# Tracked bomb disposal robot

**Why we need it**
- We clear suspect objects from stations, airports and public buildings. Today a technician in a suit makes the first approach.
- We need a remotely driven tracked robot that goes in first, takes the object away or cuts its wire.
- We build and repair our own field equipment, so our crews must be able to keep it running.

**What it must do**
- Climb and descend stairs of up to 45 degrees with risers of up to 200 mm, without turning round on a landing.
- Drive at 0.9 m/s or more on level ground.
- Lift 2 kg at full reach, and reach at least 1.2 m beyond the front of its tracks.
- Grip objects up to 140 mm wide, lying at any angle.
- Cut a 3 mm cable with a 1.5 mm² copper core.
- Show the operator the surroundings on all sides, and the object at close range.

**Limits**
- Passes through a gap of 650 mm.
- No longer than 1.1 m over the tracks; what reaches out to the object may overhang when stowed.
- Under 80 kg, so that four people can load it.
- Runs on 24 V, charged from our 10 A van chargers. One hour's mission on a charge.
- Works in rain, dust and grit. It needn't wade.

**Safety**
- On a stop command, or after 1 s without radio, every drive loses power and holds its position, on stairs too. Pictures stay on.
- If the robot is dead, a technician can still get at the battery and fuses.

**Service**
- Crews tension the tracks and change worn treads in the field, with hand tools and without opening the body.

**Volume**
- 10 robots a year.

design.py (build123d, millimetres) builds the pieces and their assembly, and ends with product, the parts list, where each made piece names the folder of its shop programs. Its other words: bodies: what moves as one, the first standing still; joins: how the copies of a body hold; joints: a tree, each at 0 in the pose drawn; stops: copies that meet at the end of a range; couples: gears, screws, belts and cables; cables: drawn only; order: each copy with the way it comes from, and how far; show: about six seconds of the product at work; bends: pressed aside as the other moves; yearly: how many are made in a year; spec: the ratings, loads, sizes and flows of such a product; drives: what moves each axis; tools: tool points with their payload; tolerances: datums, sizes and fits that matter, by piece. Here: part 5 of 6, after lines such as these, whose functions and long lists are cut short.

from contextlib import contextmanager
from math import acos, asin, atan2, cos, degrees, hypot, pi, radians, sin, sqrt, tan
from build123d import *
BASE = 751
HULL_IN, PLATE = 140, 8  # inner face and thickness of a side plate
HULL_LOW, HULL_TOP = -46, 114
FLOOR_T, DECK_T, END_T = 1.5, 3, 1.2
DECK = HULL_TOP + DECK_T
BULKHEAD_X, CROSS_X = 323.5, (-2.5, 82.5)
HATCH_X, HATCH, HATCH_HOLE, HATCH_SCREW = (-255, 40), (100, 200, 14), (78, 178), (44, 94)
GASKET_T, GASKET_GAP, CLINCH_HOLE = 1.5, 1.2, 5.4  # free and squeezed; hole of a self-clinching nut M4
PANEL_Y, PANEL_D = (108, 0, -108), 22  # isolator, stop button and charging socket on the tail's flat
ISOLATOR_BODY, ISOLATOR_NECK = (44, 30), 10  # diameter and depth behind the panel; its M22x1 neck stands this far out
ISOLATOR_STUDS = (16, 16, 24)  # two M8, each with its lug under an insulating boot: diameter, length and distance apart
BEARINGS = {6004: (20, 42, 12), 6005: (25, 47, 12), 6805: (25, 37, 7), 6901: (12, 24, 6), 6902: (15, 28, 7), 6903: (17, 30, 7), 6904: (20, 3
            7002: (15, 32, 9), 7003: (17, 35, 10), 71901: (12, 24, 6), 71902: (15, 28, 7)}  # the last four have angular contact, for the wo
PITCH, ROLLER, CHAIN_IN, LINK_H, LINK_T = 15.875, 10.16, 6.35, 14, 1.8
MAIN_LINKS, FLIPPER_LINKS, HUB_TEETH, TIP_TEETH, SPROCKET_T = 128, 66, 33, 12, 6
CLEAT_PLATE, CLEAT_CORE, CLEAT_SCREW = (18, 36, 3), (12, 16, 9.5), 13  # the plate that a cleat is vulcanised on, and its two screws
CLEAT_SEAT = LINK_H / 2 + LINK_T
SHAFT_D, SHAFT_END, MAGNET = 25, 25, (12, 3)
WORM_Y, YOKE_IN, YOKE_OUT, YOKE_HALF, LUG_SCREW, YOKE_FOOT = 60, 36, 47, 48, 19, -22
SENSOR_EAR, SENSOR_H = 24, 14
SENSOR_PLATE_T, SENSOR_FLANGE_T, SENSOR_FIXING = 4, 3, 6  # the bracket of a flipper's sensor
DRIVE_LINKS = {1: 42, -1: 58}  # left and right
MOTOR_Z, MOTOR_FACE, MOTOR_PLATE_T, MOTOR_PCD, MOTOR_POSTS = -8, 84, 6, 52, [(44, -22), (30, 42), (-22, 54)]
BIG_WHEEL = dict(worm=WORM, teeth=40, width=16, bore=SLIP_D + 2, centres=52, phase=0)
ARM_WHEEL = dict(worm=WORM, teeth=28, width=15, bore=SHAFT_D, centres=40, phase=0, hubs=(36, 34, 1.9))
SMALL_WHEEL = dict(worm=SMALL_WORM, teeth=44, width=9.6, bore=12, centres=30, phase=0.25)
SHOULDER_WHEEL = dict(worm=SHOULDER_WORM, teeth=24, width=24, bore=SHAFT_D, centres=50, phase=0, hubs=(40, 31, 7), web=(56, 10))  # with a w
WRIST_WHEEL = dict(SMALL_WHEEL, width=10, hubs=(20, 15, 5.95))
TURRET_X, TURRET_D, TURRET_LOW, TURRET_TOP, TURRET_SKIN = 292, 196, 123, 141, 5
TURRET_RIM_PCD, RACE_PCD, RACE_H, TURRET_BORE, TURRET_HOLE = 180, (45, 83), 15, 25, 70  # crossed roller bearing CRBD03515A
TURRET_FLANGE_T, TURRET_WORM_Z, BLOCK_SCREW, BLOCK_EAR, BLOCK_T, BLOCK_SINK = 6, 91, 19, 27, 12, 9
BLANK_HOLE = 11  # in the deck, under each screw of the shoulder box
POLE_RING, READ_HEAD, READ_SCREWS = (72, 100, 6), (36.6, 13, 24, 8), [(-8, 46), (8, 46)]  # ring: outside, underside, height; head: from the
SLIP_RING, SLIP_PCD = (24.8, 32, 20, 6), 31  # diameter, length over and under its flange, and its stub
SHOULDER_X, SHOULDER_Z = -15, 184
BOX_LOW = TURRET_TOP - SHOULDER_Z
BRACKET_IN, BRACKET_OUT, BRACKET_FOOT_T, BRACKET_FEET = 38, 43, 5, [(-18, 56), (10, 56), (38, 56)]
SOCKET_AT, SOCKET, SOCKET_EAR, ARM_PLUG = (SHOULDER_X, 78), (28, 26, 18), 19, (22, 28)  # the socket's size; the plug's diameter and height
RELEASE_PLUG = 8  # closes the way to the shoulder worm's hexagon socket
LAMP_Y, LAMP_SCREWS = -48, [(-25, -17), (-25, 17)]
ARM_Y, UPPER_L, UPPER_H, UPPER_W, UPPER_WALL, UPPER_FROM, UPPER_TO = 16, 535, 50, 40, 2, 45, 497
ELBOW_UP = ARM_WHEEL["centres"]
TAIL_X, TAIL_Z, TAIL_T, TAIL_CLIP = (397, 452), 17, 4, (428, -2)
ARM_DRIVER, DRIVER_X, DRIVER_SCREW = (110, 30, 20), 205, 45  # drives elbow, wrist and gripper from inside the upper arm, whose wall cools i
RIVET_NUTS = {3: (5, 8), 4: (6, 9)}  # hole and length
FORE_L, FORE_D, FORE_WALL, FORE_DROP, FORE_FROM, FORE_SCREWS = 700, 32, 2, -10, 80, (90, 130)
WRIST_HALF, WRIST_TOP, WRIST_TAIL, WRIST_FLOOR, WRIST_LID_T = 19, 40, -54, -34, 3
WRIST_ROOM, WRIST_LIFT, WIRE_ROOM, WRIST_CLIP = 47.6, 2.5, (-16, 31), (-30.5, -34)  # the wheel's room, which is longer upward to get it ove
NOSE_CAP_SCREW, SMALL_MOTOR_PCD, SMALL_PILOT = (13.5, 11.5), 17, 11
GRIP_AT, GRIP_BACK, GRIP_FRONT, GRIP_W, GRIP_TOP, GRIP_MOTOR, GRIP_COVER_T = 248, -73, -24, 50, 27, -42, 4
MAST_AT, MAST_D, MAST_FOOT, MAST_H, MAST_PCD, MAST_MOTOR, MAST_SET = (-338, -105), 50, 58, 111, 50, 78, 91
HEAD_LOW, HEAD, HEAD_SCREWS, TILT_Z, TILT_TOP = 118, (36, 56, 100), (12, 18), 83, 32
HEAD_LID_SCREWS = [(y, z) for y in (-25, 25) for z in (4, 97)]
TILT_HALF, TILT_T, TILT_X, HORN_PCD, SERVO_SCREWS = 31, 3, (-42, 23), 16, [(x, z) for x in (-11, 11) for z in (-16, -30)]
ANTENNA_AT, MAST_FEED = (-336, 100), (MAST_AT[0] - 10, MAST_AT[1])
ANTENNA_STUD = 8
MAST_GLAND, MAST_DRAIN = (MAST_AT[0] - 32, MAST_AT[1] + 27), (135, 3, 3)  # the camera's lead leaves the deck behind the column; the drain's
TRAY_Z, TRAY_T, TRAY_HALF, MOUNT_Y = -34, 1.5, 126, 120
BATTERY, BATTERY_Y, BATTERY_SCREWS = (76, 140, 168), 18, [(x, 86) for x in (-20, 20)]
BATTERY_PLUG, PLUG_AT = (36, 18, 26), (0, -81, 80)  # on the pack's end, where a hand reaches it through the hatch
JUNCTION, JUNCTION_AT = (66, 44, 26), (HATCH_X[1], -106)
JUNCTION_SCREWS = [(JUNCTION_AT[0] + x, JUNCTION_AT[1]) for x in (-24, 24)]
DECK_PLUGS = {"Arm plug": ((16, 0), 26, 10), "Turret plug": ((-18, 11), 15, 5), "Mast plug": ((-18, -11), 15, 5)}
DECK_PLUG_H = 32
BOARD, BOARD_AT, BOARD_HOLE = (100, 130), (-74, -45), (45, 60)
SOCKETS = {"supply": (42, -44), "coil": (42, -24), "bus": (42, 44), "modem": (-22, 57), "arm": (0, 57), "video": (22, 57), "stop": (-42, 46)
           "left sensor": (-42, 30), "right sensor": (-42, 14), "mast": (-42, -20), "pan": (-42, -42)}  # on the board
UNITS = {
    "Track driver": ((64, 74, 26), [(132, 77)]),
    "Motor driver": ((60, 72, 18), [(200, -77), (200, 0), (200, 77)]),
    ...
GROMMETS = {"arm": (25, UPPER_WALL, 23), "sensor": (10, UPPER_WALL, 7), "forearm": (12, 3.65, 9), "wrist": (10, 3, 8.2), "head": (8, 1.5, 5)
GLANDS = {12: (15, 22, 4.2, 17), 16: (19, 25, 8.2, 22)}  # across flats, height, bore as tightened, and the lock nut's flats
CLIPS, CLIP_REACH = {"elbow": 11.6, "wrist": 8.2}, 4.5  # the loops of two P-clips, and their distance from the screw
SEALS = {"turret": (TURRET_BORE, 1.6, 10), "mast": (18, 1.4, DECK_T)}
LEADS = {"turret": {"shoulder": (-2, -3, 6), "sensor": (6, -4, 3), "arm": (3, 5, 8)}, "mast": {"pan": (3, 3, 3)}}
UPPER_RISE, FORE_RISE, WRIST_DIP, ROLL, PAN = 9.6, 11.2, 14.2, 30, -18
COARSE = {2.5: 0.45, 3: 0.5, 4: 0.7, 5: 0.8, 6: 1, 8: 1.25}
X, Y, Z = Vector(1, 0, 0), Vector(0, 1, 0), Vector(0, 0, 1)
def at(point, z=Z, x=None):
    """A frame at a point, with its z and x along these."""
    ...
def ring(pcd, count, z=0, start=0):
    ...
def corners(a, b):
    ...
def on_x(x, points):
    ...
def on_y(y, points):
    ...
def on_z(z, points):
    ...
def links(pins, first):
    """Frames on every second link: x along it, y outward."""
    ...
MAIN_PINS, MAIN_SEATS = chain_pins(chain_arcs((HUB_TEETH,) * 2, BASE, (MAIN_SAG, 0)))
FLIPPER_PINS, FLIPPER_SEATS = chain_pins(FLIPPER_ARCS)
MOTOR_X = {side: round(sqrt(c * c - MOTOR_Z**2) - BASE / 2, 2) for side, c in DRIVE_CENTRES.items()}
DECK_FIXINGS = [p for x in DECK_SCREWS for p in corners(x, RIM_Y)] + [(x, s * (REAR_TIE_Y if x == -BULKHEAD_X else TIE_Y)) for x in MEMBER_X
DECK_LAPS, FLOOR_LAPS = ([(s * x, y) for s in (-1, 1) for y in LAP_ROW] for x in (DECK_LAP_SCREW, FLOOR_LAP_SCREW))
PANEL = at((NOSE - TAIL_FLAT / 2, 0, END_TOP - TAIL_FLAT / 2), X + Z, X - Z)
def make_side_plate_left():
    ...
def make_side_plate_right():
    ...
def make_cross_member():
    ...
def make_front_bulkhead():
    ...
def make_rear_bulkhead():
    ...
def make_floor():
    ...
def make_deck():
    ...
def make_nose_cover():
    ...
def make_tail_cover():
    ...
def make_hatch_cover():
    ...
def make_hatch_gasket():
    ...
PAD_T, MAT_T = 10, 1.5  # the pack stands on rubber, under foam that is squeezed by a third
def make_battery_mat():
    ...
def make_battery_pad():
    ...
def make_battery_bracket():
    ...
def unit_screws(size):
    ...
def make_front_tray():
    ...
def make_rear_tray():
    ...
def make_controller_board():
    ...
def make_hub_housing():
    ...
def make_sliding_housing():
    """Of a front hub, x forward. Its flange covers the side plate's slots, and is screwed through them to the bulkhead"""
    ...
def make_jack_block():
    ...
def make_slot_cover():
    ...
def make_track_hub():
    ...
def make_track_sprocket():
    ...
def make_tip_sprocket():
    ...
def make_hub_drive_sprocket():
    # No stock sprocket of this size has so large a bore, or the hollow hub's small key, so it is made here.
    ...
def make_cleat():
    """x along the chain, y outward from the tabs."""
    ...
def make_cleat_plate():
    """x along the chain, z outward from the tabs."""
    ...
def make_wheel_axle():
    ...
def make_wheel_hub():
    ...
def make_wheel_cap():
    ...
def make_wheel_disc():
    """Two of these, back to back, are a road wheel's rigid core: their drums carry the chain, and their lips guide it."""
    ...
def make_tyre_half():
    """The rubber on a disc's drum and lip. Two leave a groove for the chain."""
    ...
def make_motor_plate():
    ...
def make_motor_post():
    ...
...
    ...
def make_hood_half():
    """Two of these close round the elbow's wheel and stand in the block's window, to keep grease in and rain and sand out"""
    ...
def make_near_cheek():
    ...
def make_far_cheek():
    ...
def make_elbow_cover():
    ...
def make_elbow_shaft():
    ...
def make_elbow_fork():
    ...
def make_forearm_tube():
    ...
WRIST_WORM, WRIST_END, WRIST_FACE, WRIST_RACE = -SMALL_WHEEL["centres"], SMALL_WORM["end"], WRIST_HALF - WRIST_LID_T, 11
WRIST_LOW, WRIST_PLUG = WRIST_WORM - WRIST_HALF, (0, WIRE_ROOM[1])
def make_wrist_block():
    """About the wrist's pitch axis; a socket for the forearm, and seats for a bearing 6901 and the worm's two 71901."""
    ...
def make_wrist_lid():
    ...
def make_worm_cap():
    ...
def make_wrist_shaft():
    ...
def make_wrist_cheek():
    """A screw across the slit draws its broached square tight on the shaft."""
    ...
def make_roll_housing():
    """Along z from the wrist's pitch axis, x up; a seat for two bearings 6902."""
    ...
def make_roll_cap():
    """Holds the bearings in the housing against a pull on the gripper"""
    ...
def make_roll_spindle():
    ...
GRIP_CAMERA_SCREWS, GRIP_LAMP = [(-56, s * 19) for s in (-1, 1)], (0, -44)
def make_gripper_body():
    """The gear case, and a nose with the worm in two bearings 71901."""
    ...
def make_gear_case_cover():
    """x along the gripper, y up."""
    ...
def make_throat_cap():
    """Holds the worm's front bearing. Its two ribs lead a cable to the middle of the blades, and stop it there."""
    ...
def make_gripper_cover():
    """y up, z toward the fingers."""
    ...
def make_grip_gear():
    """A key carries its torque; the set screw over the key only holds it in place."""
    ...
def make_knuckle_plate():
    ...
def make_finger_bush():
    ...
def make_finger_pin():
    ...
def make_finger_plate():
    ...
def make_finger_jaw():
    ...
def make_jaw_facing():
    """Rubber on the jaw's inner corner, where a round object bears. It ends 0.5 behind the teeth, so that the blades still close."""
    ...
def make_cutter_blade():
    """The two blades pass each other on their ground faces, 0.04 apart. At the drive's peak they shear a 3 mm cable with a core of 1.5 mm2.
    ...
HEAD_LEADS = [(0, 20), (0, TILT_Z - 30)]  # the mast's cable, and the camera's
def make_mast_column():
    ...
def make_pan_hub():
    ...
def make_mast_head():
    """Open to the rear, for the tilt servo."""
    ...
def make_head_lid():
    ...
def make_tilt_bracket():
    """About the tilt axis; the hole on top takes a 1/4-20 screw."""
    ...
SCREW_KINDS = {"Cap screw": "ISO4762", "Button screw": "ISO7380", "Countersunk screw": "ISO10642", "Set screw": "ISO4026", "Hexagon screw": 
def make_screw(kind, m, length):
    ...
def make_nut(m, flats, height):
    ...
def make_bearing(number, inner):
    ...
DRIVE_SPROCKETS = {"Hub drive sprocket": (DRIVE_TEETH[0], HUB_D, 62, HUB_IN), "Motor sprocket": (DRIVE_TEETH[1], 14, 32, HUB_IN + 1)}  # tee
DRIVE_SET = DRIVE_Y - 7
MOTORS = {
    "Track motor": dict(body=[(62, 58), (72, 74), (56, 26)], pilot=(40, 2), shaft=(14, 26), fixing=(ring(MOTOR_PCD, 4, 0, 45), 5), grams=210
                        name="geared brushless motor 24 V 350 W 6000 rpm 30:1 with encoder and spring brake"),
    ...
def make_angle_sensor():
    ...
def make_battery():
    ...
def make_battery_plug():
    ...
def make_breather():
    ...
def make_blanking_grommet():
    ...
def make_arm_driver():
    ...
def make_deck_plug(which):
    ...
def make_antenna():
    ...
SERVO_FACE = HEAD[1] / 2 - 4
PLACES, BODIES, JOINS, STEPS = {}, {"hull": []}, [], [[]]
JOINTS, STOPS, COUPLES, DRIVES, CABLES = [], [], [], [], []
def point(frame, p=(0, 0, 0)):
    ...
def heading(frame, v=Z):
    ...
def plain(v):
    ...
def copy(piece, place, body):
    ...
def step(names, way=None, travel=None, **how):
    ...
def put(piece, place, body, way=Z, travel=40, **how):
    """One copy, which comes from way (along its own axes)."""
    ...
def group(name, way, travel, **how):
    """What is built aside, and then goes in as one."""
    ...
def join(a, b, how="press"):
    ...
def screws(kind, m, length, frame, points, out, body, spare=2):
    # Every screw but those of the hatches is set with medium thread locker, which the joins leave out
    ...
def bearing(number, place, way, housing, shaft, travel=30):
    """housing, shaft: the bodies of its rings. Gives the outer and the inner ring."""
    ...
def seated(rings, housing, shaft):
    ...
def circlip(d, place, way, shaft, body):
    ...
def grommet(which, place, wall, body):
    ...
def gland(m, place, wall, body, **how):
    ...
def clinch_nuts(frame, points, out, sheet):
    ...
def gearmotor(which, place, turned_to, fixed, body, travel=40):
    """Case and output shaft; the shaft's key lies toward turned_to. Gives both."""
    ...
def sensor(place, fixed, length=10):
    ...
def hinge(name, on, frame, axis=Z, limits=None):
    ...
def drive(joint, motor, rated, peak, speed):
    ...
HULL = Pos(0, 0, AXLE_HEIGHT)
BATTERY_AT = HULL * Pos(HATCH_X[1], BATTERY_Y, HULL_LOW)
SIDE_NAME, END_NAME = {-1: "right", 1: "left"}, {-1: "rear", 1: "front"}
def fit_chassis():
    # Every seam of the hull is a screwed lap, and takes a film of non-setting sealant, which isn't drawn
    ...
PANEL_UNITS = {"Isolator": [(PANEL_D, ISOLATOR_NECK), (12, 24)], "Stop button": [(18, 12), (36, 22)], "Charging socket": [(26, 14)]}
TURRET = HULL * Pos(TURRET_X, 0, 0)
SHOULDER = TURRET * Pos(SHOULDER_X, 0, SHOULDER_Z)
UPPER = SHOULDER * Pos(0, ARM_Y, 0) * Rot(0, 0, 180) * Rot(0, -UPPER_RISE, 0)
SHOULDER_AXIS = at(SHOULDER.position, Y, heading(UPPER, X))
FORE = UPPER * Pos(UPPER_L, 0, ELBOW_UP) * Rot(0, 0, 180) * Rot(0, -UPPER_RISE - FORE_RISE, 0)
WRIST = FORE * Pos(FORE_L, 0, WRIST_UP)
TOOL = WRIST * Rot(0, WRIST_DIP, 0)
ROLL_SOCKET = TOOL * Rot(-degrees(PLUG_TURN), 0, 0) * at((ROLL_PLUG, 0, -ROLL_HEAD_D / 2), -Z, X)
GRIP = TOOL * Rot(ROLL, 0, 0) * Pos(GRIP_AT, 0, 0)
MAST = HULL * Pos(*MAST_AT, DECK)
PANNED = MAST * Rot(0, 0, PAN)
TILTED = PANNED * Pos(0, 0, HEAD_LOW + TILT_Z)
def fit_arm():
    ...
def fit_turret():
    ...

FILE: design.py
def fit_mast():
    pan, tilt = "camera pan", "camera tilt"
    column = put("Mast column", MAST, "hull")
    motor = gearmotor("Pan motor", MAST * Pos(0, 0, MAST_MOTOR), heading(PANNED, X), "hull", pan, 120)
    screws("Cap", 2.5, 8, MAST, ring(SMALL_MOTOR_PCD, 4, MAST_MOTOR + 4, 45), Z, "hull")
    head = PANNED * Pos(0, 0, HEAD_LOW)
    with group("mast head", Z, 40):
        put("Mast head", head, pan)
        hub = put("Pan hub", PANNED, pan, -Z)
        screws("Countersunk", 4, 12, PANNED, on_z(MAST_H + 1, corners(*HEAD_SCREWS)), -Z, pan)
        for k in (7, 14):  # pressed on the hub; the column is warmed to 60 C to take them
            seated(bearing(6805, MAST * Pos(0, 0, MAST_H - k), -Z, "hull", pan), column, hub)
        screws("Set", 4, 8, PANNED, [(-11, 0, MAST_SET)], -X, pan)
        servo = [copy("Tilt servo", TILTED, pan), copy("Tilt servo horn", TILTED, tilt)]
        step(servo, path=[plain(heading(TILTED, -Y * 8)), plain(heading(TILTED, -X * 50))])
        screws("Countersunk", 2.5, 8, TILTED, on_y(HEAD[1] / 2, SERVO_SCREWS), Y, pan)
        lid = put("Head lid", head * at((-HEAD[0] / 2, 0, 0), -X, -Y), pan)
        for p in on_x(-HEAD[0] / 2 - 1.5, HEAD_LEADS):
            grommet("head", head * at(p, -X), lid, pan)
        screws("Button", 2.5, 6, head, on_x(-HEAD[0] / 2 - 1.5, HEAD_LID_SCREWS), -X, pan)
        with group("camera", Z, 70):
            put("Tilt bracket", TILTED, tilt)
            step([copy("Camera " + part, TILTED * Pos(0, 0, TILT_TOP + TILT_T), tilt) for part in ("body", "front", "back")], Z, 30)
            put("Camera screw", TILTED * at((0, 0, TILT_TOP), -Z), tilt, Z, 15)
        screws("Button", 2.5, 8, TILTED, on_y(TILT_HALF + TILT_T, ring(HORN_PCD, 4)), Y, tilt)
        put("Shoulder screw", TILTED * at((0, -TILT_HALF - TILT_T - 0.5, 0), -Y), pan)
    screws("Set", 5, 6, MAST, [(0, MAST_D / 2, MAST_SET)], Y, "hull")
    hinge(pan, "hull", MAST * Pos(0, 0, MAST_H), limits=[-170 - PAN, 170 - PAN])
    hinge(tilt, pan, TILTED, -Y, [-45, 90])
    drive(pan, motor, 1, 2.5, 45)
    drive(tilt, servo, 1, 3, 45)


def fit_deck():
    with group("deck", Z, 80):
        deck = put("Deck", HULL * Pos(0, 0, HULL_TOP), "hull")
        join(put("Cable seal, mast", HULL * Pos(*MAST_FEED, HULL_TOP), "hull", Z, 10), deck)
        for x in HATCH_X:
            clinch_nuts(HULL * Pos(x, 0, 0), on_z(HULL_TOP, corners(*HATCH_SCREW)), -Z, deck)
        with group("mast", Z, 20):
            fit_mast()
        screws("Cap", 4, 10, MAST, ring(MAST_PCD, 4, -DECK_T), -Z, "hull")
        gland(12, HULL * at((*MAST_GLAND, DECK), Z, X), DECK_T, "hull")
        put("Antenna", HULL * Pos(*ANTENNA_AT, DECK), "hull", Z, 10)
        put("Antenna nut", HULL * at((*ANTENNA_AT, HULL_TOP), -Z, Y), "hull", Z, 10)
        fit_turret()
    screws("Button", 4, 10, HULL, on_z(DECK, DECK_FIXINGS + DECK_LAPS), Z, "hull")
    # The deck's leads are plugged in through the front hatch before the pack goes in; with the pack out, a hand reaches the fuses there too.
    for which, ((x, y), *_) in DECK_PLUGS.items():
        plug = copy(which, HULL * Pos(JUNCTION_AT[0] + x, JUNCTION_AT[1] + y, HULL_LOW + JUNCTION[2]), "hull")
        step([plug], path=[[0, 0, 40], [0, 70, 0], [0, 0, 110], [0, -60, 0]])
        join(plug, "Junction box-1")  # held by its sprung contacts and a latch
    pack_at = BATTERY_AT * Pos(0, 0, MAT_T)
    pack = put("Battery", pack_at, "hull", Z, 170)
    join(put("Battery plug", pack_at * Pos(*PLUG_AT), "hull"), pack)  # held by its sprung contacts
    for x in HATCH_X:
        put("Hatch gasket", HULL * Pos(x, 0, DECK), "hull", Z, 10)
        with group(f"hatch {x}", Z, 20):
            cover = put("Hatch cover", HULL * Pos(x, 0, DECK + GASKET_GAP), "hull")
            if x == HATCH_X[1]:
                join(put("Battery pad", HULL * Pos(x, BATTERY_Y, DECK + GASKET_GAP + HATCH[2] - 2 - PAD_T), "hull", -Z), cover, "glue")
        screws("Countersunk", 4, 20, HULL * Pos(x, 0, 0), on_z(DECK + GASKET_GAP + HATCH[2], corners(*HATCH_SCREW)), Z, "hull")


def mount_arm():
    """It goes on last, wired and with its plug, since it lies over the pack's hatch."""
    with group("arm", Y, 70):
        fit_arm()
    circlip(SHAFT_D, SHOULDER_AXIS * Pos(0, 0, ARM_SIDES[1] + 0.05), Z, "Shoulder shaft-1", "shoulder")
    put("Shoulder bracket", SHOULDER, "turret", Y)
    screws("Cap", 5, 10, SHOULDER, on_z(BOX_LOW + BRACKET_FOOT_T, BRACKET_FEET), Z, "turret")
    sensor(SHOULDER * at((0, BRACKET_OUT, 0), Y, Z), "turret", 6)
    socket_at = TURRET * Pos(*SOCKET_AT, TURRET_TOP)
    socket = put("Turret socket", socket_at, "turret", Y)
    screws("Button", 4, 8, socket_at, [(s * SOCKET_EAR, 0, 3) for s in (-1, 1)], Z, "turret")
    join(put("Shoulder plug", socket_at * Pos(0, 0, SOCKET[2]), "turret", Z, 20), socket)  # held by its sprung contacts and a latch


fit_chassis()
fit_deck()
mount_arm()


# ---------------------------------------------------------------- wiring
def on(body, frame, *points):
    """Corners of a cable's way; a fourth number is the radius there."""
    return [(body, point(frame, p[:3]), p[3:]) for p in points]


def cable(d, way, finish="black rubber"):
    bodies, spots, radii = zip(*way)
    legs = [(b - a).normalized() for a, b in zip(spots, spots[1:])]
    through = [(bodies[0], spots[0], legs[0])]
    for body, spot, radius, u, v in zip(bodies[1:], spots[1:], radii[1:], legs, legs[1:]):
        back = max((radius[0] if radius else 3.2 * d) * tan(radians(u.get_angle(v)) / 2), 2)
        middle = [(body, spot + (v - u).normalized() * back * tan(radians(u.get_angle(v)) / 4), (u + v).normalized())] if u.get_angle(v) > 50 else []
        through += [(body, spot - u * back, u), *middle, (body, spot + v * back, v)]
    through.append((bodies[-1], spots[-1], legs[-1]))
    apart = [a for a, b in zip(through, through[1:]) if (b[1] - a[1]).dot(a[2]) > 3] + through[-1:]
    CABLES.append({"d": d, "finish": finish, "through": [[body, plain(spot), plain(leg)] for body, spot, leg in through[:1] + apart[apart[0] is through[0]:]]})


def in_hull(*points):
    return on("hull", HULL, *points)


def terminal(unit, k, x, y):
    """A point on top of a unit on the trays."""
    size, spots = UNITS[unit]
    return spots[k][0] + x, spots[k][1] + y, TRAY_Z + TRAY_T + size[2]


def socket(name):
    return BOARD_AT[0] + SOCKETS[name][0], BOARD_AT[1] + SOCKETS[name][1], TRAY_Z + TRAY_T + 13.6


def over(p, z):
    return p[0], p[1], z


def jumper(d, a, b, z, *between, finish="black rubber"):
    """Up from one terminal, along at a height, and down on the other."""
    cable(d, in_hull(a, *[over(p, z) for p in (a, *between, b)], b), finish)


def lead_in_box(x, y):
    """A point on top of the junction box."""
    return JUNCTION_AT[0] + x, JUNCTION_AT[1] + y, HULL_LOW + JUNCTION[2]


def deck_plug(which, y=0):
    (a, b), *_ = DECK_PLUGS[which]
    return JUNCTION_AT[0] + a, JUNCTION_AT[1] + b + y, HULL_LOW + JUNCTION[2] + DECK_PLUG_H


def from_panel(unit, y, z):
    """From a terminal of a unit on the tail, forward and up to a height."""
    y += PANEL_Y[list(PANEL_UNITS).index(unit)]
    x, _, low = (PANEL * Pos(-9, y, -28)).position
    return (-x, -y, low), (-x + 25, -y, low), (-BULKHEAD_X - 25, -y, z)


def from_isolator(side, z):
    """From the lug on one of its studs, forward over the drive chain and up to a height."""
    (boot, length, apart), lane = ISOLATOR_STUDS, from_panel("Isolator", side * 4.5, z)[-1]
    x, y, low = (PANEL * Pos(1 - boot / 2, PANEL_Y[0] + side * apart / 2, -ISOLATOR_BODY[1] - length / 2)).position
    return (-x, -y, low), (-x + 15, -y, low), lane


def wire_supply():
    red, fuse, driver = "red rubber", lambda x, y: terminal("Fuse holder", 0, x, y), lambda k, x, y: terminal("Motor driver", k, x, y)
    contactor, track = lambda x, y: terminal("Contactor", 0, x, y), lambda x, y: terminal("Track driver", 0, x, y)
    pole = lambda x: (HATCH_X[1] + x, BATTERY_Y + PLUG_AT[1], HULL_LOW + MAT_T + PLUG_AT[2] + BATTERY_PLUG[2])
    fuse_out, contactor_in, charge = fuse(-20, -27.5), contactor(-4, -20), fuse(4, -30)
    jumper(8, pole(9), fuse(-20, 18), 92, finish=red)
    jumper(8, pole(-9), fuse(-20, -3), 92)
    jumper(8, fuse(-20, 30), track(-26, -28), 50)
    cable(8, in_hull(*from_isolator(-1, 68), over(fuse_out, 68), fuse_out), red)
    cable(8, in_hull(*from_isolator(1, 77), (contactor_in[0], -112.5, 77), over(contactor_in, 77), contactor_in), red)
    cable(6, in_hull(*from_panel("Charging socket", -6, 72), (-290, 114, 72), (-240, 70, 100), (-70, -104, 95), over(charge, 95), charge))
    jumper(8, contactor(-10, 14), track(-10, 16), 48, finish=red)
    jumper(6, contactor(6, 14), fuse(6, 22), 36, finish=red)
    jumper(3, contactor(14, -22), fuse(20, 30), 28, finish=red)
    jumper(4, fuse(22, 22), terminal("Converter", 0, -24, -26), 8)
    # A branch and a fuse for each motor driver
    jumper(7.5, fuse(12, -6), driver(0, 6, 0), 16)
    jumper(7.5, fuse(14, 10), driver(2, -14, -30), 24, (166, -30))
    jumper(6, fuse(23, 4), driver(1, -12, -16), 12)
    jumper(6, fuse(20, -20), lead_in_box(28, -17), 14)
    # The CAN bus, from the board through the hull's four drivers, and on to the arm's
    jumper(3, socket("bus"), track(-26, 30), 10, (-22, 107))
    for a, b in ((track(26, 20), driver(2, -12, 20)), (driver(2, 18, -12), driver(1, 12, 20)), (driver(1, 12, -20), driver(0, 12, 20))):
        jumper(3, a, b, 4)
    jumper(3, driver(0, 24, -26), lead_in_box(2, -17), 22, (180, -123))
    # The driver of turret and shoulder, and the board's leads for mast and gripper camera, end in the junction box too.
    jumper(7, lead_in_box(28, 17), driver(1, 6, -28), 26, (168, -89))
    jumper(4, socket("arm"), lead_in_box(2, 17), 18, (-14, -80))
    jumper(4, socket("mast"), lead_in_box(-29, 0), 12)
    jumper(3, socket("pan"), lead_in_box(-29, -18), 4)
    jumper(4, terminal("Converter", 0, -24, -14), socket("supply"), 36, (176, -8), (160, -98), (90, -84))
    jumper(3, contactor(16, 0), socket("coil"), 60, (148, -70), (0, -80))
    jumper(3, terminal("Radio modem", 0, 0, -22), socket("modem"), 0)
    jumper(3, terminal("Video transmitter", 0, 0, -16), socket("video"), 0)
    stop = socket("stop")
    cable(3, in_hull(*from_panel("Stop button", 0, 62)[:2], over(stop, 62), stop))
    for unit, y in (("Radio modem", 2), ("Video transmitter", -2)):
        start, foot = terminal(unit, 0, 0, 22 + y), (ANTENNA_AT[0], ANTENNA_AT[1] + y, DECK - ANTENNA_STUD)
        cable(3, in_hull(start, over(start, 86 - 2 * y), over(foot, 86 - 2 * y), foot))


def wire_chassis():
    motor_end, sensor_y = BULKHEAD_X - PLATE / 2 - sum(length for _, length in MOTORS["Flipper motor"]["body"]), YOKE_IN - SENSOR_PLATE_T - SENSOR_H
    for side, driver in ((1, 2), (-1, 0)):
        y, z, track = side * WORM_Y, BIG_WHEEL["centres"], terminal("Track driver", 0, 6 * side + 6, 20 * side + 8)
        lane, height = 106 + 6 * side, 76
        cable(9, in_hull((MOTOR_X[side], 14 * side, MOTOR_Z + 36), (MOTOR_X[side], 14 * side, height), (-160 - 10 * side, 14 * side, height), (-60, lane, height), (track[0], lane, height), track))
        rear, front, angle = (terminal("Motor driver", driver, x, side * b) for x, b in ((-25, 30), (-6, -17), (25, -28)))
        cable(5, in_hull((-motor_end, y, z), (-120, y, z), (-50, side * 123, 34), (120, side * 123, 34), over(rear, 34), rear))
        # The front drive's two leads have a bight for the axle's travel.
        beside, bight = y + side * MOTORS["Flipper motor"]["body"][-1][0] / 2, side * 102
        cable(5, in_hull((front[0], beside, z), (front[0], bight, z), (front[0], bight, 14), over(front, 14), front))
        cable(3, in_hull((BASE / 2, side * sensor_y, 0), (BASE / 2, side * 6, 0), (345, side * 10, 12), (305, side * 20, 12), (268, bight, 12), over(angle, 12), angle))
        board = socket(SIDE_NAME[side] + " sensor")
        cable(3, in_hull((-BASE / 2, side * sensor_y, 0), (-BASE / 2, side * 4, 0), (-BASE / 2, side * 4, 42), (-170, side * 4, 42), over(board, 42), board))
    end, plug = (TURRET_X + TURRET_WORM_X, 133, TURRET_WORM_Z), deck_plug("Turret plug")
    cable(3, in_hull((TURRET_X, READ_HEAD[0] + READ_HEAD[1], 104), (TURRET_X, 80, 104), (TURRET_X, *end[1:]), (end[0] + 13, *end[1:])))
    cable(5, in_hull((end[0] - 13, *end[1:]), (166, *end[1:]), (166, plug[1], 86), over(plug, 86), plug))


def up_the_turret(name, top):
    """From the slip ring through the turret's seal."""
    x, y, _ = LEADS["turret"][name]
    return on("turret", TURRET, (x, y, SPINDLE_LOW + SLIP_RING[1]), (x, y, top))


def wire_arm():
    turret, low = lambda *points: on("turret", TURRET, *points), TURRET_TOP + 8
    upper, fore = lambda *points: on("shoulder", UPPER, *points), lambda *points: on("elbow", FORE * Pos(0, 0, FORE_DROP), *points)
    inlet, outlet, under = UPPER_LEADS["in"][0], UPPER_LEADS["out"][0], UPPER_LEADS["under"][0]
    motor_back, wrist_back = (face - sum(length for _, length in MOTORS[name]["body"]) for name, face in (("Elbow motor", ELBOW_MOTOR), ("Wrist motor", FORE_TO)))
    arm_plug = deck_plug("Arm plug")
    cable(10, in_hull((TURRET_X, 0, SPINDLE_LOW - sum(SLIP_RING[2:])), (TURRET_X, 0, 17), (235, 0, 17), (190, 0, 48), (156, -12, 48), (150, -92, 48), (100, -92, 48), over(arm_plug, 48), arm_plug))
    cable(6, up_the_turret("shoulder", low) + turret((-84, -3, low), (-76, -72, 178), (-124, -72, 180, 45), (-146, -58, 199)))
    cable(3, on("turret", SHOULDER, (-117, -30, 75), (-70, -30, 75), (-56, LAMP_Y + 4, 88), (-35, LAMP_Y + 4, 88)))
    sensor_y = BRACKET_OUT + SENSOR_H / 2
    cable(3, up_the_turret("sensor", low - 3) + turret((-4, 28, low - 4), (-52, 30, low - 4), (-52, sensor_y, 170), (SHOULDER_X - 16, sensor_y, SHOULDER_Z - 5)))

    x, y = SOCKET_AT
    cable(8, up_the_turret("arm", low) + turret((-66, 11, low), (-66, y, low + 2), (x - SOCKET[0] / 2, y, low + 2)))
    # The loop from the plug to the arm's gland is 205 long, and nowhere in the shoulder's range are its ends more than 115 apart.
    plug_top, driver_z = TURRET_TOP + SOCKET[2] + ARM_PLUG[1], UPPER_WALL - UPPER_H / 2 + ARM_DRIVER[2] - 6
    cable(8, turret((x, y, plug_top), (x, y, plug_top + 88)) + upper((inlet, -84, 0), (inlet, 12.5, 0, 24), (DRIVER_X - ARM_DRIVER[0] / 2, 10, driver_z)))

    def from_driver(y):
        return upper((DRIVER_X + ARM_DRIVER[0] / 2, y, driver_z))

    def over_the_elbow(k):
        """Through the clip, and in a hairpin beside the pivot, which opens as the arm straightens: 290 of cable, of which the straight arm takes 230."""
        y, z = -UPPER_W / 2 - TAIL_T - CLIPS["elbow"] / 2 - 1, TAIL_CLIP[1] + CLIP_REACH + CLIPS["elbow"] / 2 + k
        return (upper((outlet - 18, -2, k), (outlet + 26, -46, k), (TAIL_CLIP[0] - 24, y, z), (TAIL_CLIP[0] + 18, y, z), (UPPER_L - 45, -66, z), (UPPER_L + 32 - k, -66, z))
                + fore((-26 + k, 66, 38 - k), (58, 66, -k), (58, -3, -k)))

    cable(5, from_driver(10) + upper((motor_back - 30, 10, driver_z), (motor_back, 6, -7)))
    cable(4, from_driver(-9) + over_the_elbow(3.5) + fore((FORE_OUT - 90, 0, -4), (FORE_OUT - 60, 6, 0), (wrist_back, 7, 0)))
    cable(7, from_driver(0) + over_the_elbow(-2)
          + fore((FORE_OUT - 40, 0, -6), (FORE_OUT, 0, -6), (FORE_OUT, 0, WRIST_PLUG[1] - WRIST_WORM, 34), (FORE_L - WRIST_END - 32, 0, WRIST_PLUG[1] - WRIST_WORM)))
    cable(4, upper((under, 0, -15), (under + 4, 0, -44, 22), (440, -14, -46, 22), (456, -38, -20), (UPPER_L - 40, -36, ELBOW_UP - 24), (UPPER_L - 15, -36, ELBOW_UP - 8)))
    cable(3, upper((358, -5, 29), (410, -12, 32), (455, -14, 28), (482, -36, 34), (UPPER_L - 16, -36, ELBOW_UP + 6)))
    plug, wrist = lambda *points: on("wrist pitch", ROLL_SOCKET, *points), lambda *points: on("elbow", WRIST, *points)
    x, y = WRIST_CLIP[0] + CLIP_REACH + CLIPS["wrist"] / 2, WRIST_HALF + CLIPS["wrist"] / 2 + 1
    # From the clip to the plug the loop is 305 long, so that it bends on three and a half diameters or more with the wrist right up.
    cable(8, wrist((WIRE_ROOM[0], 0, WIRE_ROOM[1]), (WIRE_ROOM[0], 68, WIRE_ROOM[1], 26), (x, y, WRIST_CLIP[1] + 13), (x, y, -148, 58), (121, -14, -153, 50)) + plug((37, 0, 42, 38), (10, 0, 15)))
    cable(2, plug((0, 0, -7), (0, 0, -12)))
    roll = lambda *points: on("wrist roll", GRIP, *points)
    back = GRIP_BACK - GRIP_COVER_T
    # The roll's lead lies unwound in a loop of 215, behind the fingers' motor; wound round the housing at either end of the range, it takes 130.
    motor_end = back - sum(length for _, length in MOTORS["Grip motor"]["body"])
    cable(4, plug((0, -8, 4.5), (0, -30, 4.5)) + on("wrist pitch", TOOL, (52, 84, -16), (96, 92, -16)) + roll((motor_end - 22, 0, GRIP_MOTOR), (motor_end, 0, GRIP_MOTOR)))
    cable(2.5, roll((back - 8, 10, GRIP_MOTOR + 8), (back - 10, 30, 0), (back - 14, 14, 72), (back - 10, 14, 97, 16), (-52, 10, 95, 16), (-50, 8, GRIP_TOP + 34)))
    cable(2, roll((back - 8, 13, GRIP_MOTOR), (back - 8, 28, GRIP_MOTOR), (GRIP_FRONT + 8, 28, GRIP_LAMP[1]), (GRIP_FRONT + 8, 12, GRIP_LAMP[1])))


def wire_mast():
    mast, head = lambda *points: on("hull", MAST, *points), lambda *points: on("camera pan", PANNED * Pos(0, 0, HEAD_LOW), *points)
    pan, video, lid = deck_plug("Mast plug", 2), deck_plug("Mast plug", -1.6), -HEAD[0] / 2
    feed, (x, y) = [a + b for a, b in zip(MAST_FEED, LEADS["mast"]["pan"])], (a - b for a, b in zip(MAST_GLAND, MAST_AT))
    cable(3, in_hull(pan, over(pan, 90), over(feed, 90), over(feed, DECK + MAST_MOTOR - 68)))
    # From its gland the camera's lead rises in a free loop of 195; at the end of the pan's range it takes 160.
    cable(4, in_hull(video, over(video, 90), (-340, video[1], 90), over(MAST_GLAND, 90)) + mast((x, y, 46), (-92, 70, 68), (-84, 56, 124))
          + head((-40, *HEAD_LEADS[0]), (lid + 14, *HEAD_LEADS[0]), (lid + 14, 0, TILT_Z - 36)))
    # Behind the head the camera's lead hangs in a loop of 170, which is still slack when the camera looks down.
    cable(3, head((-14, *HEAD_LEADS[1]), (-64, *HEAD_LEADS[1], 24)) + on("camera tilt", TILTED, (-102, 16, 14, 24), (-102, 16, 62, 16), (-79, 16, 62)))


wire_supply()
wire_chassis()
wire_arm()
wire_mast()


# ---------------------------------------------------------------- pieces
AL, HARD_AL, SHEET_AL, TUBE_AL = "aluminium 6061-T6", "aluminium 7075-T6", "aluminium 5052-H32", "aluminium 6063-T6"
ALLOY = "alloy steel 42CrMo4"
MADE = {  # (material, finish): pieces
    (AL, "aluminium"): ["Side plate left", "Side plate right", "Cross member", "Front bulkhead", "Rear bulkhead", "Deck", "Hatch cover", "Hub housing", "Wheel hub", "Wheel cap",
                        "Motor plate", "Motor post", "Outer plate", "Inner plate", "Flipper spacer", "Worm yoke", "Yoke cap", "Turret flange", "Worm block", "Turret spindle",
                        "Turret disc", "Shoulder box", "Shoulder cover", "Shoulder bracket", "Arm root", "Elbow block", "Elbow cap", "Near cheek", "Far cheek", "Elbow cover",
                        "Wrist block", "Wrist lid", "Worm cap", "Roll housing", "Roll cap", "Gripper body", "Gripper cover", "Mast column", "Pan hub", "Mast head", "Magnet holder",
                        "Cleat plate", "Sliding housing", "Jack block", "Sensor bracket"],
    (AL, "dark grey anodised aluminium"): ["Shoulder cap"],
    (AL, "black anodised aluminium"): ["Knuckle plate"],
    (AL, "blue anodised aluminium"): ["Centre disc"],
    (HARD_AL, "dark grey hard anodised aluminium"): ["Track hub", "Hub drive sprocket"],
    (HARD_AL, "aluminium"): ["Wheel axle", "Hub ring", "Clutch hub", "Flipper shaft", "Tip axle", "Stop lug", "Elbow fork", "Wrist cheek", "Roll spindle", "Grip gear", "Throat cap"],
    (HARD_AL, "black anodised aluminium"): ["Track sprocket", "Tip sprocket"],
    (SHEET_AL, "aluminium"): ["Floor", "Nose cover", "Tail cover", "Battery bracket", "Front tray", "Rear tray", "Head lid", "Tilt bracket", "Gear case cover", "Slot cover"],
    (TUBE_AL, "aluminium"): ["Upper arm tube", "Forearm tube"],
    (ALLOY, "steel"): ["Worm", "Shoulder worm", "Elbow worm", "Wrist worm", "Grip worm", "Shoulder shaft", "Elbow shaft", "Wrist shaft", "Finger pin"],
    ("structural steel S355", "blackened steel"): ["Finger plate", "Finger jaw"],
    ("tool steel O1", "blackened steel"): ["Cutter blade"],
    ("phosphor bronze", "bronze"): ["Finger bush"],
    ("acetal (POM)", "black plastic"): ["Plate bush", "Chain guide"],
    ("PA6", "black plastic"): ["Wheel disc"],
    ("PA12", "grey plastic"): ["Hood half"],
    ("rubber NR", "black rubber"): ["Cleat", "Tyre half", "Jaw facing"],
    ("rubber NBR", "black rubber"): ["Hatch gasket", "Battery mat"],
    ("foam", "black foam"): ["Battery pad"],
    ("FR4", "green"): ["Controller board"],
}


def thread(d, start, end, male=False, pitch=None):
    return {"male": male, "d": d, "pitch": pitch or COARSE[d], "from": list(start), "to": list(end)}


def threads(d, points, out, depth):
    return [thread(d, p, Vector(p) - out * depth) for p in points]

def tab_threads(pins):
    return [thread(3, *(plain(point(link, (0, y, s * CLEAT_SCREW))) for y in (CLEAT_SEAT, LINK_H / 2))) for link in links(pins, 0) for s in (-1, 1)]


def bought(name, finish, grams, **more):
    return {"bought": name, "finish": finish, "grams": grams, **more}


def bought_pieces():
    pieces = {}
    for name in PLACES:
        kind, _, size = name.rpartition(" ")
        if kind in SCREW_KINDS:
            pieces[name] = {"bought": f"{SCREW_KINDS[kind]} {size}", "finish": "blackened steel" if size in ("M5x10", "M5x35", "M3x5", "M3x10") and kind != "Button screw" else "stainless steel"}
        elif kind in ("Key A", "Key B"):
            pieces[name] = {"bought": f"parallel key DIN 6885 {kind[-1]} {size}", "material": "steel C45", "finish": "steel"}
        elif kind == "Circlip":
            pieces[name] = {"bought": f"retaining clip DIN 471 {size}", "material": "spring steel", "finish": "blackened steel", "flexible": True}
    for number, size in BEARINGS.items():
        grams = {6903: 18, 6904: 36, 6905: 42, 6909: 126, 7002: 30, 7003: 39, 71901: 11, 71902: 15}.get(number)
        name = "sealed {}ball bearing {}-2RS {}x{}x{}".format("angular contact " * (number > 7000), number, *size)
        for which, share in (("outer", 0.6), ("inner", 0.4)):
            pieces[f"Bearing {number} {which} ring"] = bought(name, "steel", round(grams * share, 1)) if grams else {"bought": f"BEARING {number}"}
    for which, motor in MOTORS.items():
        points, m = motor["fixing"]
        pieces[which] = bought(motor["name"], "steel" if which == "Grip motor" else "black paint", motor["grams"], threads=[] if "flange" in motor else threads(m, on_z(0, points), Z, 2.4 * m))
        pieces[which + " shaft"] = bought(motor["name"], "steel", round(0.006 * motor["shaft"][0] ** 2 * (motor["shaft"][1] + 10)))
    teeth, bore, hub, _ = DRIVE_SPROCKETS["Motor sprocket"]
    pieces["Motor sprocket"] = bought(f"chain sprocket 06B-1, {teeth} teeth, keyed bore {bore}", "steel", 8 * teeth, threads=[thread(5, (0, hub / 2, DRIVE_SET), (0, bore / 2, DRIVE_SET))])
    for which, wheel, grams in (("Big wheel", BIG_WHEEL, 279), ("Shoulder wheel", SHOULDER_WHEEL, 623), ("Arm wheel", ARM_WHEEL, 240), ("Wrist wheel", WRIST_WHEEL, 124), ("Small wheel", SMALL_WHEEL, 104)):
        pieces[which] = bought(f"throated worm wheel in aluminium bronze, module {wheel['worm']['m']}, {wheel['teeth']} teeth, bore {wheel['bore']}", "bronze", grams)
    for which, (_, _, lead_d) in DECK_PLUGS.items():
        pieces[which] = bought(f"keyed circular plug with latch, {32 if which == 'Arm plug' else 12} poles", "black plastic", 3 * lead_d)
    for m, (_, length) in RIVET_NUTS.items():
        pieces[f"Rivet nut M{m}"] = bought(f"blind rivet nut M{m}, small head", "zinc steel", m / 3, threads=[thread(m, (0, 0, length), (0, 0, 0))])
    for which, name, finish, grams in (
            ("Track driver", "dual brushless motor driver 24 V 2 x 30 A, limited to 45 A, with brake outputs", "aluminium", 130),
            ("Motor driver", "dual motor driver 24 V 2 x 12 A with current limit, encoder inputs and two switched outputs", "aluminium", 65),
            ("Contactor", "DC contactor 24 V 150 A, coil 12 V 4 W", "black plastic", 190),
            ("Fuse holder", "fuse block 24 V with minus bar; slow fuse 100 A, and fuses 2 x 20 A, 3 x 10 A and 7.5 A", "black plastic", 110),
            ("Converter", "DC-DC converter 24 V to 12 V 10 A", "aluminium", 120), ("Radio modem", "radio modem 433 MHz 12 V 1 W", "aluminium", 50),
            ("Video transmitter", "video transmitter 1.2 GHz 12 V 2 W with camera switch", "aluminium", 45)):
        pieces[which] = bought(name, finish, grams, threads=threads(3, on_z(0, unit_screws(UNITS[which][0])), -Z, 7))
    pieces["Isolator"] = bought("key isolator switch 24 V 150 A with two M8 studs", "black plastic", 120, threads=[thread(PANEL_D, (0, 0, ISOLATOR_NECK), (0, 0, -END_T), True, 1)])
    for which, name, finish in (("Stop button", "emergency stop button 24 V 3 A", "red plastic"), ("Charging socket", "charging socket 24 V 10 A with cap", "black plastic")):
        pieces[which] = bought(name, finish, 50, threads=[thread(PANEL_D, (0, 0, 0), (0, 0, -12), True, 1)])
    switch, slip_ring, ring_encoder = "lever limit switch 24 V 1 A", "capsule slip ring, 4 circuits of 10 A and 28 of 2 A, with moulded-in jacketed leads", "absolute magnetic ring encoder 5 V, bore 64"
    pack = "high-drain lithium-ion battery pack 24 V 20 Ah with pull strap, thermistor and protection board for 100 A, 180 A for 30 s"
    camera, servo, race, mini = "zoom box camera 12 V 4 W", "geared servo 12 V 3 Nm", "crossed roller bearing CRBD03515A 35x95x15", "miniature camera 12 V 1 W"
    return pieces | {
        "Main chain": bought(f"roller chain 520 with tapped tabs, {MAIN_LINKS} links", "blackened steel", 1900, threads=tab_threads(MAIN_PINS)),
        "Flipper chain": bought(f"roller chain 520 with tapped tabs, {FLIPPER_LINKS} links", "blackened steel", 980, threads=tab_threads(FLIPPER_PINS)),
        **{f"Drive chain {SIDE_NAME[side]}": bought(f"roller chain 06B-1, {n} links", "steel", 4 * n) for side, n in DRIVE_LINKS.items()},
        **{f"Grommet, {which}": {"bought": "rubber grommet for a {:g} hole in a {:g} wall, bore {:g}".format(*size), "material": "rubber NBR", "finish": "black rubber"} for which, size in GROMMETS.items()},
        **{f"Cable seal, {which}": {"bought": f"cable sealing insert {d:g}, {len(LEADS[which])}-way", "material": "rubber NBR", "finish": "black rubber"} for which, (d, *_) in SEALS.items()},
        **{f"Cable clip, {which}": bought(f"P-clip for {d:.0f} mm", "black plastic", 1) for which, d in CLIPS.items()},
        "Slip ring": bought(slip_ring, "black plastic", 45), "Slip ring stub": bought(slip_ring, "black plastic", 5),
        "Pole ring": bought(ring_encoder, "blackened steel", 25), "Read head": bought(ring_encoder + ", read head", "black plastic", 6),
        "Junction box": bought("sealed junction box with three keyed sockets", "black plastic", 60, threads=threads(4, [(x - JUNCTION_AT[0], 0, 0) for x, _ in JUNCTION_SCREWS], -Z, 8)),
        "Breather": bought("gearbox breather M6", "brass", 5, threads=[thread(6, (0, 0, 0), (0, 0, -6), True)]),
        "Washer M6": bought("large washer ISO 7093 M6", "zinc steel", 3, material="steel C45"),
        "Vent": bought("membrane vent M6", "black plastic", 2, threads=[thread(6, (0, 0, 0), (0, 0, -4), True)]),
        "Screw plug": bought("screw plug DIN 906 M8x1", "blackened steel", 2, threads=[thread(RELEASE_PLUG, (0, 0, 0), (0, 0, -8), True, 1)]),
        "Blanking grommet": {"bought": f"blanking grommet for a hole of {BLANK_HOLE} in a {DECK_T} wall", "material": "rubber NBR", "finish": "black rubber"},
        **{f"Gland M{m}": bought(f"cable gland M{m}x1.5 with strain relief", "black plastic", m / 2, threads=[thread(m, (0, 0, 0), (0, 0, -8), True, 1.5)]) for m in GLANDS},
        **{f"Gland nut M{m}": bought(f"lock nut M{m}x1.5 for a cable gland", "black plastic", 1, threads=[thread(m, (0, 0, 0), (0, 0, 5), pitch=1.5)]) for m in GLANDS},
        "Turret socket": bought("sealed keyed socket, 8 poles of 10 A, in a surface housing with terminals", "black plastic", 25),
        "Shoulder plug": bought("sealed keyed circular plug with latch, 8 poles of 10 A", "black plastic", 20),
        "Arm driver": bought("four-axis motor driver 24 V 4 x 5 A with CAN bus, current limits, encoder and switch inputs and a brake output", "aluminium", 90,
                             threads=threads(3, [(s * DRIVER_SCREW, 0, 0) for s in (-1, 1)], -Z, 7)),
        "Finger shim": {"bought": "shim ring DIN 988 12x18x1.2, ground to fit at about 1", "material": "spring steel", "finish": "steel"},
        "Disc spring": {"bought": "disc spring DIN 2093 C 25x12.2x0.7, free height 1.6", "material": "spring steel", "finish": "blackened steel", "flexible": True},
        "Washer M4": {"bought": "ISO7089 M4"}, "Nut M5": {"bought": "ISO4032 M5"},
        "Dowel 3x12": {"bought": "ISO2338 3x12"}, "Dowel 4x10": {"bought": "ISO2338 4x10"},
        "Shaft seal": bought("rotary shaft seal 50x68x7", "black rubber", 18, material="rubber NBR"),
        "Tolerance ring": bought("tolerance ring 58x60x16, slips at 110 Nm", "steel", 12, material="spring steel"),
        "Turret bearing outer ring": bought(race, "steel", 360),
        "Turret bearing inner ring": bought(race, "steel", 260, threads=threads(4, ring(RACE_PCD[0], 8, RACE_H), Z, RACE_H)),
        "Angle sensor": bought("magnetic absolute angle sensor 5 V", "black plastic", 20),
        "Magnet": {"bought": "MAGNET {}x{}".format(*MAGNET)},  # the kind that is magnetised across its diameter
        "Washer M8": bought("heavy washer DIN 7349 M8", "zinc steel", 9, material="steel C45"),
        "Nut M4": {"bought": "ISO4032 M4"},
        "Clinch nut M4": {"bought": "CLINCH M4"}, "Antenna nut": {"bought": "ISO4035 M8x1"},
        "Panel nut": bought("panel nut M22x1", "steel", 6, threads=[thread(PANEL_D, (0, 0, 0), (0, 0, 4), pitch=1)]),
        "Rubber mount": bought("rubber bobbin mount 15x12, M4 both ends", "black rubber", 6, threads=[thread(4, (0, 0, 0), (0, 0, 5)), thread(4, (0, 0, 12), (0, 0, 7))]),
        "Board spacer": bought("hexagon spacer M3x12", "brass", 2, threads=[thread(3, (0, 0, 0), (0, 0, 12))]),
        "Stop relay": bought("printed circuit relay 12 V 8 A, coil 0.4 W", "black plastic", 12),
        "Battery": bought(pack, "blue plastic", 3100),
        "Battery plug": bought("keyed anti-spark battery plug QS8, 2 poles, 110 A, 300 A peak", "black plastic", 25),
        "Antenna": bought("dual-band whip antenna with two leads, M8x1 foot", "black plastic", 12, threads=[thread(8, (0, 0, 0), (0, 0, -ANTENNA_STUD), True, 1)]),
        "Spot lamp": bought("LED spot lamp 24 V 3 W on a foot", "aluminium", 110),
        "Limit switch": bought(switch, "black plastic", 10), "Switch lever": bought(switch, "steel", 1, material="spring steel", flexible=True),
        "Wrist plug": bought("circular plug and socket, 12 poles, M12", "steel", 30, threads=[thread(12, (0, 0, 0), (0, 0, -8), True, 1)]),
        "Roll plug": bought("angled plug and socket, 12 poles, M12, for cable to 8 mm", "steel", 30, threads=[thread(12, (0, 0, 0), (0, 0, -7), True, 1)]),
        "Gripper camera": bought(mini, "aluminium", 35), "Gripper lens": bought(mini, "black plastic", 8),
        "Gripper lamp": bought("LED lamp 12 V 1 W, M8 foot", "black plastic", 18, threads=[thread(8, (0, 0, 0), (0, 0, -6), True)]),
        "Tilt servo": bought(servo, "black plastic", 76, threads=threads(2.5, on_y(SERVO_FACE, SERVO_SCREWS), Y, 6)),
        "Tilt servo horn": bought(servo, "aluminium", 6, threads=threads(2.5, on_y(TILT_HALF, ring(HORN_PCD, 4)), Y, 6)),
        "Shoulder screw": bought("precision shoulder screw 6x6.5 M5", "brass", 5, threads=[thread(5, (0, 0, -6.5), (0, 0, -12.5), True)]),
        "Camera body": bought(camera, "aluminium", 260, threads=[thread(6.35, (0, 0, 0), (0, 0, 9), pitch=1.27)]),
        "Camera front": bought(camera, "black plastic", 70), "Camera back": bought(camera, "black plastic", 20),
        "Camera screw": bought("button head screw 1/4-20 x 3/8", "stainless steel", 4, threads=[thread(6.35, (0, 0, 0), (0, 0, -9.5), True, 1.27)]),
    }


def copies(piece, shape):
    return [place * shape for place in PLACES[piece]]


if __name__ == "__main__":
    assembly = Compound(children=[
        *copies("Floor", make_floor()),  # Floor
        *copies("Battery mat", make_battery_mat()),  # Battery mat
        *copies("Front tray", make_front_tray()),  # Front tray
        *copies("Rear tray", make_rear_tray()),  # Rear tray
        *copies("Controller board", make_controller_board()),  # Controller board
        *copies("Battery bracket", make_battery_bracket()),  # Battery bracket
        *copies("Cross member", make_cross_member()),  # Cross member
        *copies("Rear bulkhead", make_rear_bulkhead()),  # Rear bulkhead
        *copies("Worm yoke", make_worm_yoke()),  # Worm yoke
        *copies("Clutch hub", make_clutch_hub()),  # Clutch hub
        *copies("Worm", make_worm()),  # Worm
        *copies("Yoke cap", make_yoke_cap()),  # Yoke cap
        *copies("Front bulkhead", make_front_bulkhead()),  # Front bulkhead
        *copies("Side plate right", make_side_plate_right()),  # Side plate right
        *copies("Hub housing", make_hub_housing()),  # Hub housing
        *copies("Track hub", make_track_hub()),  # Track hub
        *copies("Track sprocket", make_track_sprocket()),  # Track sprocket
        *copies("Hub drive sprocket", make_hub_drive_sprocket()),  # Hub drive sprocket
        *copies("Motor plate", make_motor_plate()),  # Motor plate
        *copies("Motor post", make_motor_post()),  # Motor post
        *copies("Wheel hub", make_wheel_hub()),  # Wheel hub
        *copies("Wheel axle", make_wheel_axle()),  # Wheel axle
        *copies("Sliding housing", make_sliding_housing()),  # Sliding housing
        *copies("Slot cover", make_slot_cover()),  # Slot cover
        *copies("Jack block", make_jack_block()),  # Jack block
        *copies("Wheel disc", make_wheel_disc()),  # Wheel disc
        *copies("Tyre half", make_tyre_half()),  # Tyre half
        *copies("Wheel cap", make_wheel_cap()),  # Wheel cap
        *copies("Side plate left", make_side_plate_left()),  # Side plate left
        *copies("Cleat plate", make_cleat_plate()),  # Cleat plate
        *copies("Cleat", make_cleat()),  # Cleat
        *copies("Inner plate", make_inner_plate()),  # Inner plate
        *copies("Plate bush", make_plate_bush()),  # Plate bush
        *copies("Flipper spacer", make_flipper_spacer()),  # Flipper spacer
        *copies("Chain guide", make_chain_guide()),  # Chain guide
        *copies("Tip sprocket", make_tip_sprocket()),  # Tip sprocket
        *copies("Tip axle", make_tip_axle()),  # Tip axle
        *copies("Outer plate", make_outer_plate()),  # Outer plate
        *copies("Flipper shaft", make_flipper_shaft()),  # Flipper shaft
        *copies("Hub ring", make_hub_ring()),  # Hub ring
        *copies("Centre disc", make_centre_disc()),  # Centre disc
        *copies("Sensor bracket", make_sensor_bracket()),  # Sensor bracket
        *copies("Tail cover", make_tail_cover()),  # Tail cover
        *copies("Nose cover", make_nose_cover()),  # Nose cover
        *copies("Deck", make_deck()),  # Deck
        *copies("Mast column", make_mast_column()),  # Mast column
        *copies("Mast head", make_mast_head()),  # Mast head
        *copies("Pan hub", make_pan_hub()),  # Pan hub
        *copies("Head lid", make_head_lid()),  # Head lid
        *copies("Tilt bracket", make_tilt_bracket()),  # Tilt bracket
        *copies("Turret flange", make_turret_flange()),  # Turret flange
        *copies("Turret disc", make_turret_disc()),  # Turret disc
        *copies("Stop lug", make_stop_lug()),  # Stop lug
        *copies("Shoulder box", make_shoulder_box()),  # Shoulder box
        *copies("Shoulder shaft", make_shoulder_shaft()),  # Shoulder shaft
        *copies("Shoulder cover", make_shoulder_cover()),  # Shoulder cover
        *copies("Shoulder worm", make_shoulder_worm()),  # Shoulder worm
        *copies("Shoulder cap", make_shoulder_cap()),  # Shoulder cap
        *copies("Magnet holder", make_magnet_holder()),  # Magnet holder
        *copies("Turret spindle", make_turret_spindle()),  # Turret spindle
        *copies("Worm block", make_worm_block()),  # Worm block
        *copies("Hatch gasket", make_hatch_gasket()),  # Hatch gasket
        *copies("Hatch cover", make_hatch_cover()),  # Hatch cover
        *copies("Battery pad", make_battery_pad()),  # Battery pad
        *copies("Upper arm tube", make_upper_arm_tube()),  # Upper arm tube
        *copies("Arm root", make_arm_root()),  # Arm root
        *copies("Elbow block", make_elbow_block()),  # Elbow block
        *copies("Elbow worm", make_elbow_worm()),  # Elbow worm
        *copies("Elbow cap", make_elbow_cap()),  # Elbow cap
        *copies("Elbow fork", make_elbow_fork()),  # Elbow fork
        *copies("Hood half", make_hood_half()),  # Hood half
        *copies("Elbow shaft", make_elbow_shaft()),  # Elbow shaft
        *copies("Forearm tube", make_forearm_tube()),  # Forearm tube
        *copies("Wrist block", make_wrist_block()),  # Wrist block
        *copies("Wrist worm", make_wrist_worm()),  # Wrist worm
        *copies("Worm cap", make_worm_cap()),  # Worm cap
        *copies("Wrist shaft", make_wrist_shaft()),  # Wrist shaft
        *copies("Wrist lid", make_wrist_lid()),  # Wrist lid
        *copies("Wrist cheek", make_wrist_cheek()),  # Wrist cheek
        *copies("Roll housing", make_roll_housing()),  # Roll housing
        *copies("Roll spindle", make_roll_spindle()),  # Roll spindle
        *copies("Roll cap", make_roll_cap()),  # Roll cap
        *copies("Gripper cover", make_gripper_cover()),  # Gripper cover
        *copies("Grip gear", make_grip_gear()),  # Grip gear
        *copies("Gripper body", make_gripper_body()),  # Gripper body
        *copies("Grip worm", make_grip_worm()),  # Grip worm
        *copies("Throat cap", make_throat_cap()),  # Throat cap
        *copies("Finger pin", make_finger_pin()),  # Finger pin
        *copies("Finger plate", make_finger_plate()),  # Finger plate
        *copies("Cutter blade", make_cutter_blade()),  # Cutter blade
        *copies("Finger jaw", make_finger_jaw()),  # Finger jaw
        *copies("Jaw facing", make_jaw_facing()),  # Jaw facing
        *copies("Knuckle plate", make_knuckle_plate()),  # Knuckle plate
        *copies("Finger bush", make_finger_bush()),  # Finger bush
        *copies("Gear case cover", make_gear_case_cover()),  # Gear case cover
        *copies("Near cheek", make_near_cheek()),  # Near cheek
        *copies("Elbow cover", make_elbow_cover()),  # Elbow cover
        *copies("Far cheek", make_far_cheek()),  # Far cheek
        *copies("Shoulder bracket", make_shoulder_bracket()),  # Shoulder bracket
        *copies("Angle sensor", make_angle_sensor()),  # Angle sensor
        *copies("Antenna", make_antenna()),  # Antenna
        *copies("Antenna nut", make_nut(8, 13, 4)),  # Antenna nut
        *copies("Arm driver", make_arm_driver()),  # Arm driver
        *copies("Arm plug", make_deck_plug("Arm plug")),  # Arm plug
        *copies("Arm wheel", make_arm_wheel()),  # Arm wheel
        *copies("Battery", make_battery()),  # Battery
        *copies("Battery plug", make_battery_plug()),  # Battery plug
        *copies("Bearing 6004 inner ring", make_bearing(6004, True)),  # Bearing 6004 inner ring
        *copies("Bearing 6004 outer ring", make_bearing(6004, False)),  # Bearing 6004 outer ring
        *copies("Bearing 6005 inner ring", make_bearing(6005, True)),  # Bearing 6005 inner ring
        *copies("Bearing 6005 outer ring", make_bearing(6005, False)),  # Bearing 6005 outer ring
        *copies("Bearing 6805 inner ring", make_bearing(6805, True)),  # Bearing 6805 inner ring
        *copies("Bearing 6805 outer ring", make_bearing(6805, False)),  # Bearing 6805 outer ring
        *copies("Bearing 6901 inner ring", make_bearing(6901, True)),  # Bearing 6901 inner ring
        *copies("Bearing 6901 outer ring", make_bearing(6901, False)),  # Bearing 6901 outer ring
        *copies("Bearing 6902 inner ring", make_bearing(6902, True)),  # Bearing 6902 inner ring
        *copies("Bearing 6902 outer ring", make_bearing(6902, False)),  # Bearing 6902 outer ring
        *copies("Bearing 6903 inner ring", make_bearing(6903, True)),  # Bearing 6903 inner ring
        *copies("Bearing 6903 outer ring", make_bearing(6903, False)),  # Bearing 6903 outer ring
        *copies("Bearing 6904 inner ring", make_bearing(6904, True)),  # Bearing 6904 inner ring
        *copies("Bearing 6904 outer ring", make_bearing(6904, False)),  # Bearing 6904 outer ring
        *copies("Bearing 6905 inner ring", make_bearing(6905, True)),  # Bearing 6905 inner ring
        *copies("Bearing 6905 outer ring", make_bearing(6905, False)),  # Bearing 6905 outer ring
        *copies("Bearing 6909 inner ring", make_bearing(6909, True)),  # Bearing 6909 inner ring
        *copies("Bearing 6909 outer ring", make_bearing(6909, False)),  # Bearing 6909 outer ring
        *copies("Bearing 7002 inner ring", make_bearing(7002, True)),  # Bearing 7002 inner ring
        *copies("Bearing 7002 outer ring", make_bearing(7002, False)),  # Bearing 7002 outer ring
        *copies("Bearing 7003 inner ring", make_bearing(7003, True)),  # Bearing 7003 inner ring
        *copies("Bearing 7003 outer ring", make_bearing(7003, False)),  # Bearing 7003 outer ring
        *copies("Bearing 71901 inner ring", make_bearing(71901, True)),  # Bearing 71901 inner ring
        *copies("Bearing 71901 outer ring", make_bearing(71901, False)),  # Bearing 71901 outer ring
        *copies("Bearing 71902 inner ring", make_bearing(71902, True)),  # Bearing 71902 inner ring
        *copies("Bearing 71902 outer ring", make_bearing(71902, False)),  # Bearing 71902 outer ring
        *copies("Big wheel", make_big_wheel()),  # Big wheel
        *copies("Blanking grommet", make_blanking_grommet()),  # Blanking grommet
        *copies("Board spacer", make_nut(3, 5.5, 12)),  # Board spacer
        *copies("Breather", make_breather()),  # Breather
        *copies("Button screw M2.5x6", make_screw("Button screw", 2.5, 6)),  # Button screw M2.5x6
        *copies("Button screw M2.5x8", make_screw("Button screw", 2.5, 8)),  # Button screw M2.5x8
        *copies("Button screw M3x12", make_screw("Button screw", 3, 12)),  # Button screw M3x12
        *copies("Button screw M3x16", make_screw("Button screw", 3, 16)),  # Button screw M3x16
        *copies("Button screw M3x5", make_screw("Button screw", 3, 5)),  # Button screw M3x5
        *copies("Button screw M3x6", make_screw("Button screw", 3, 6)),  # Button screw M3x6
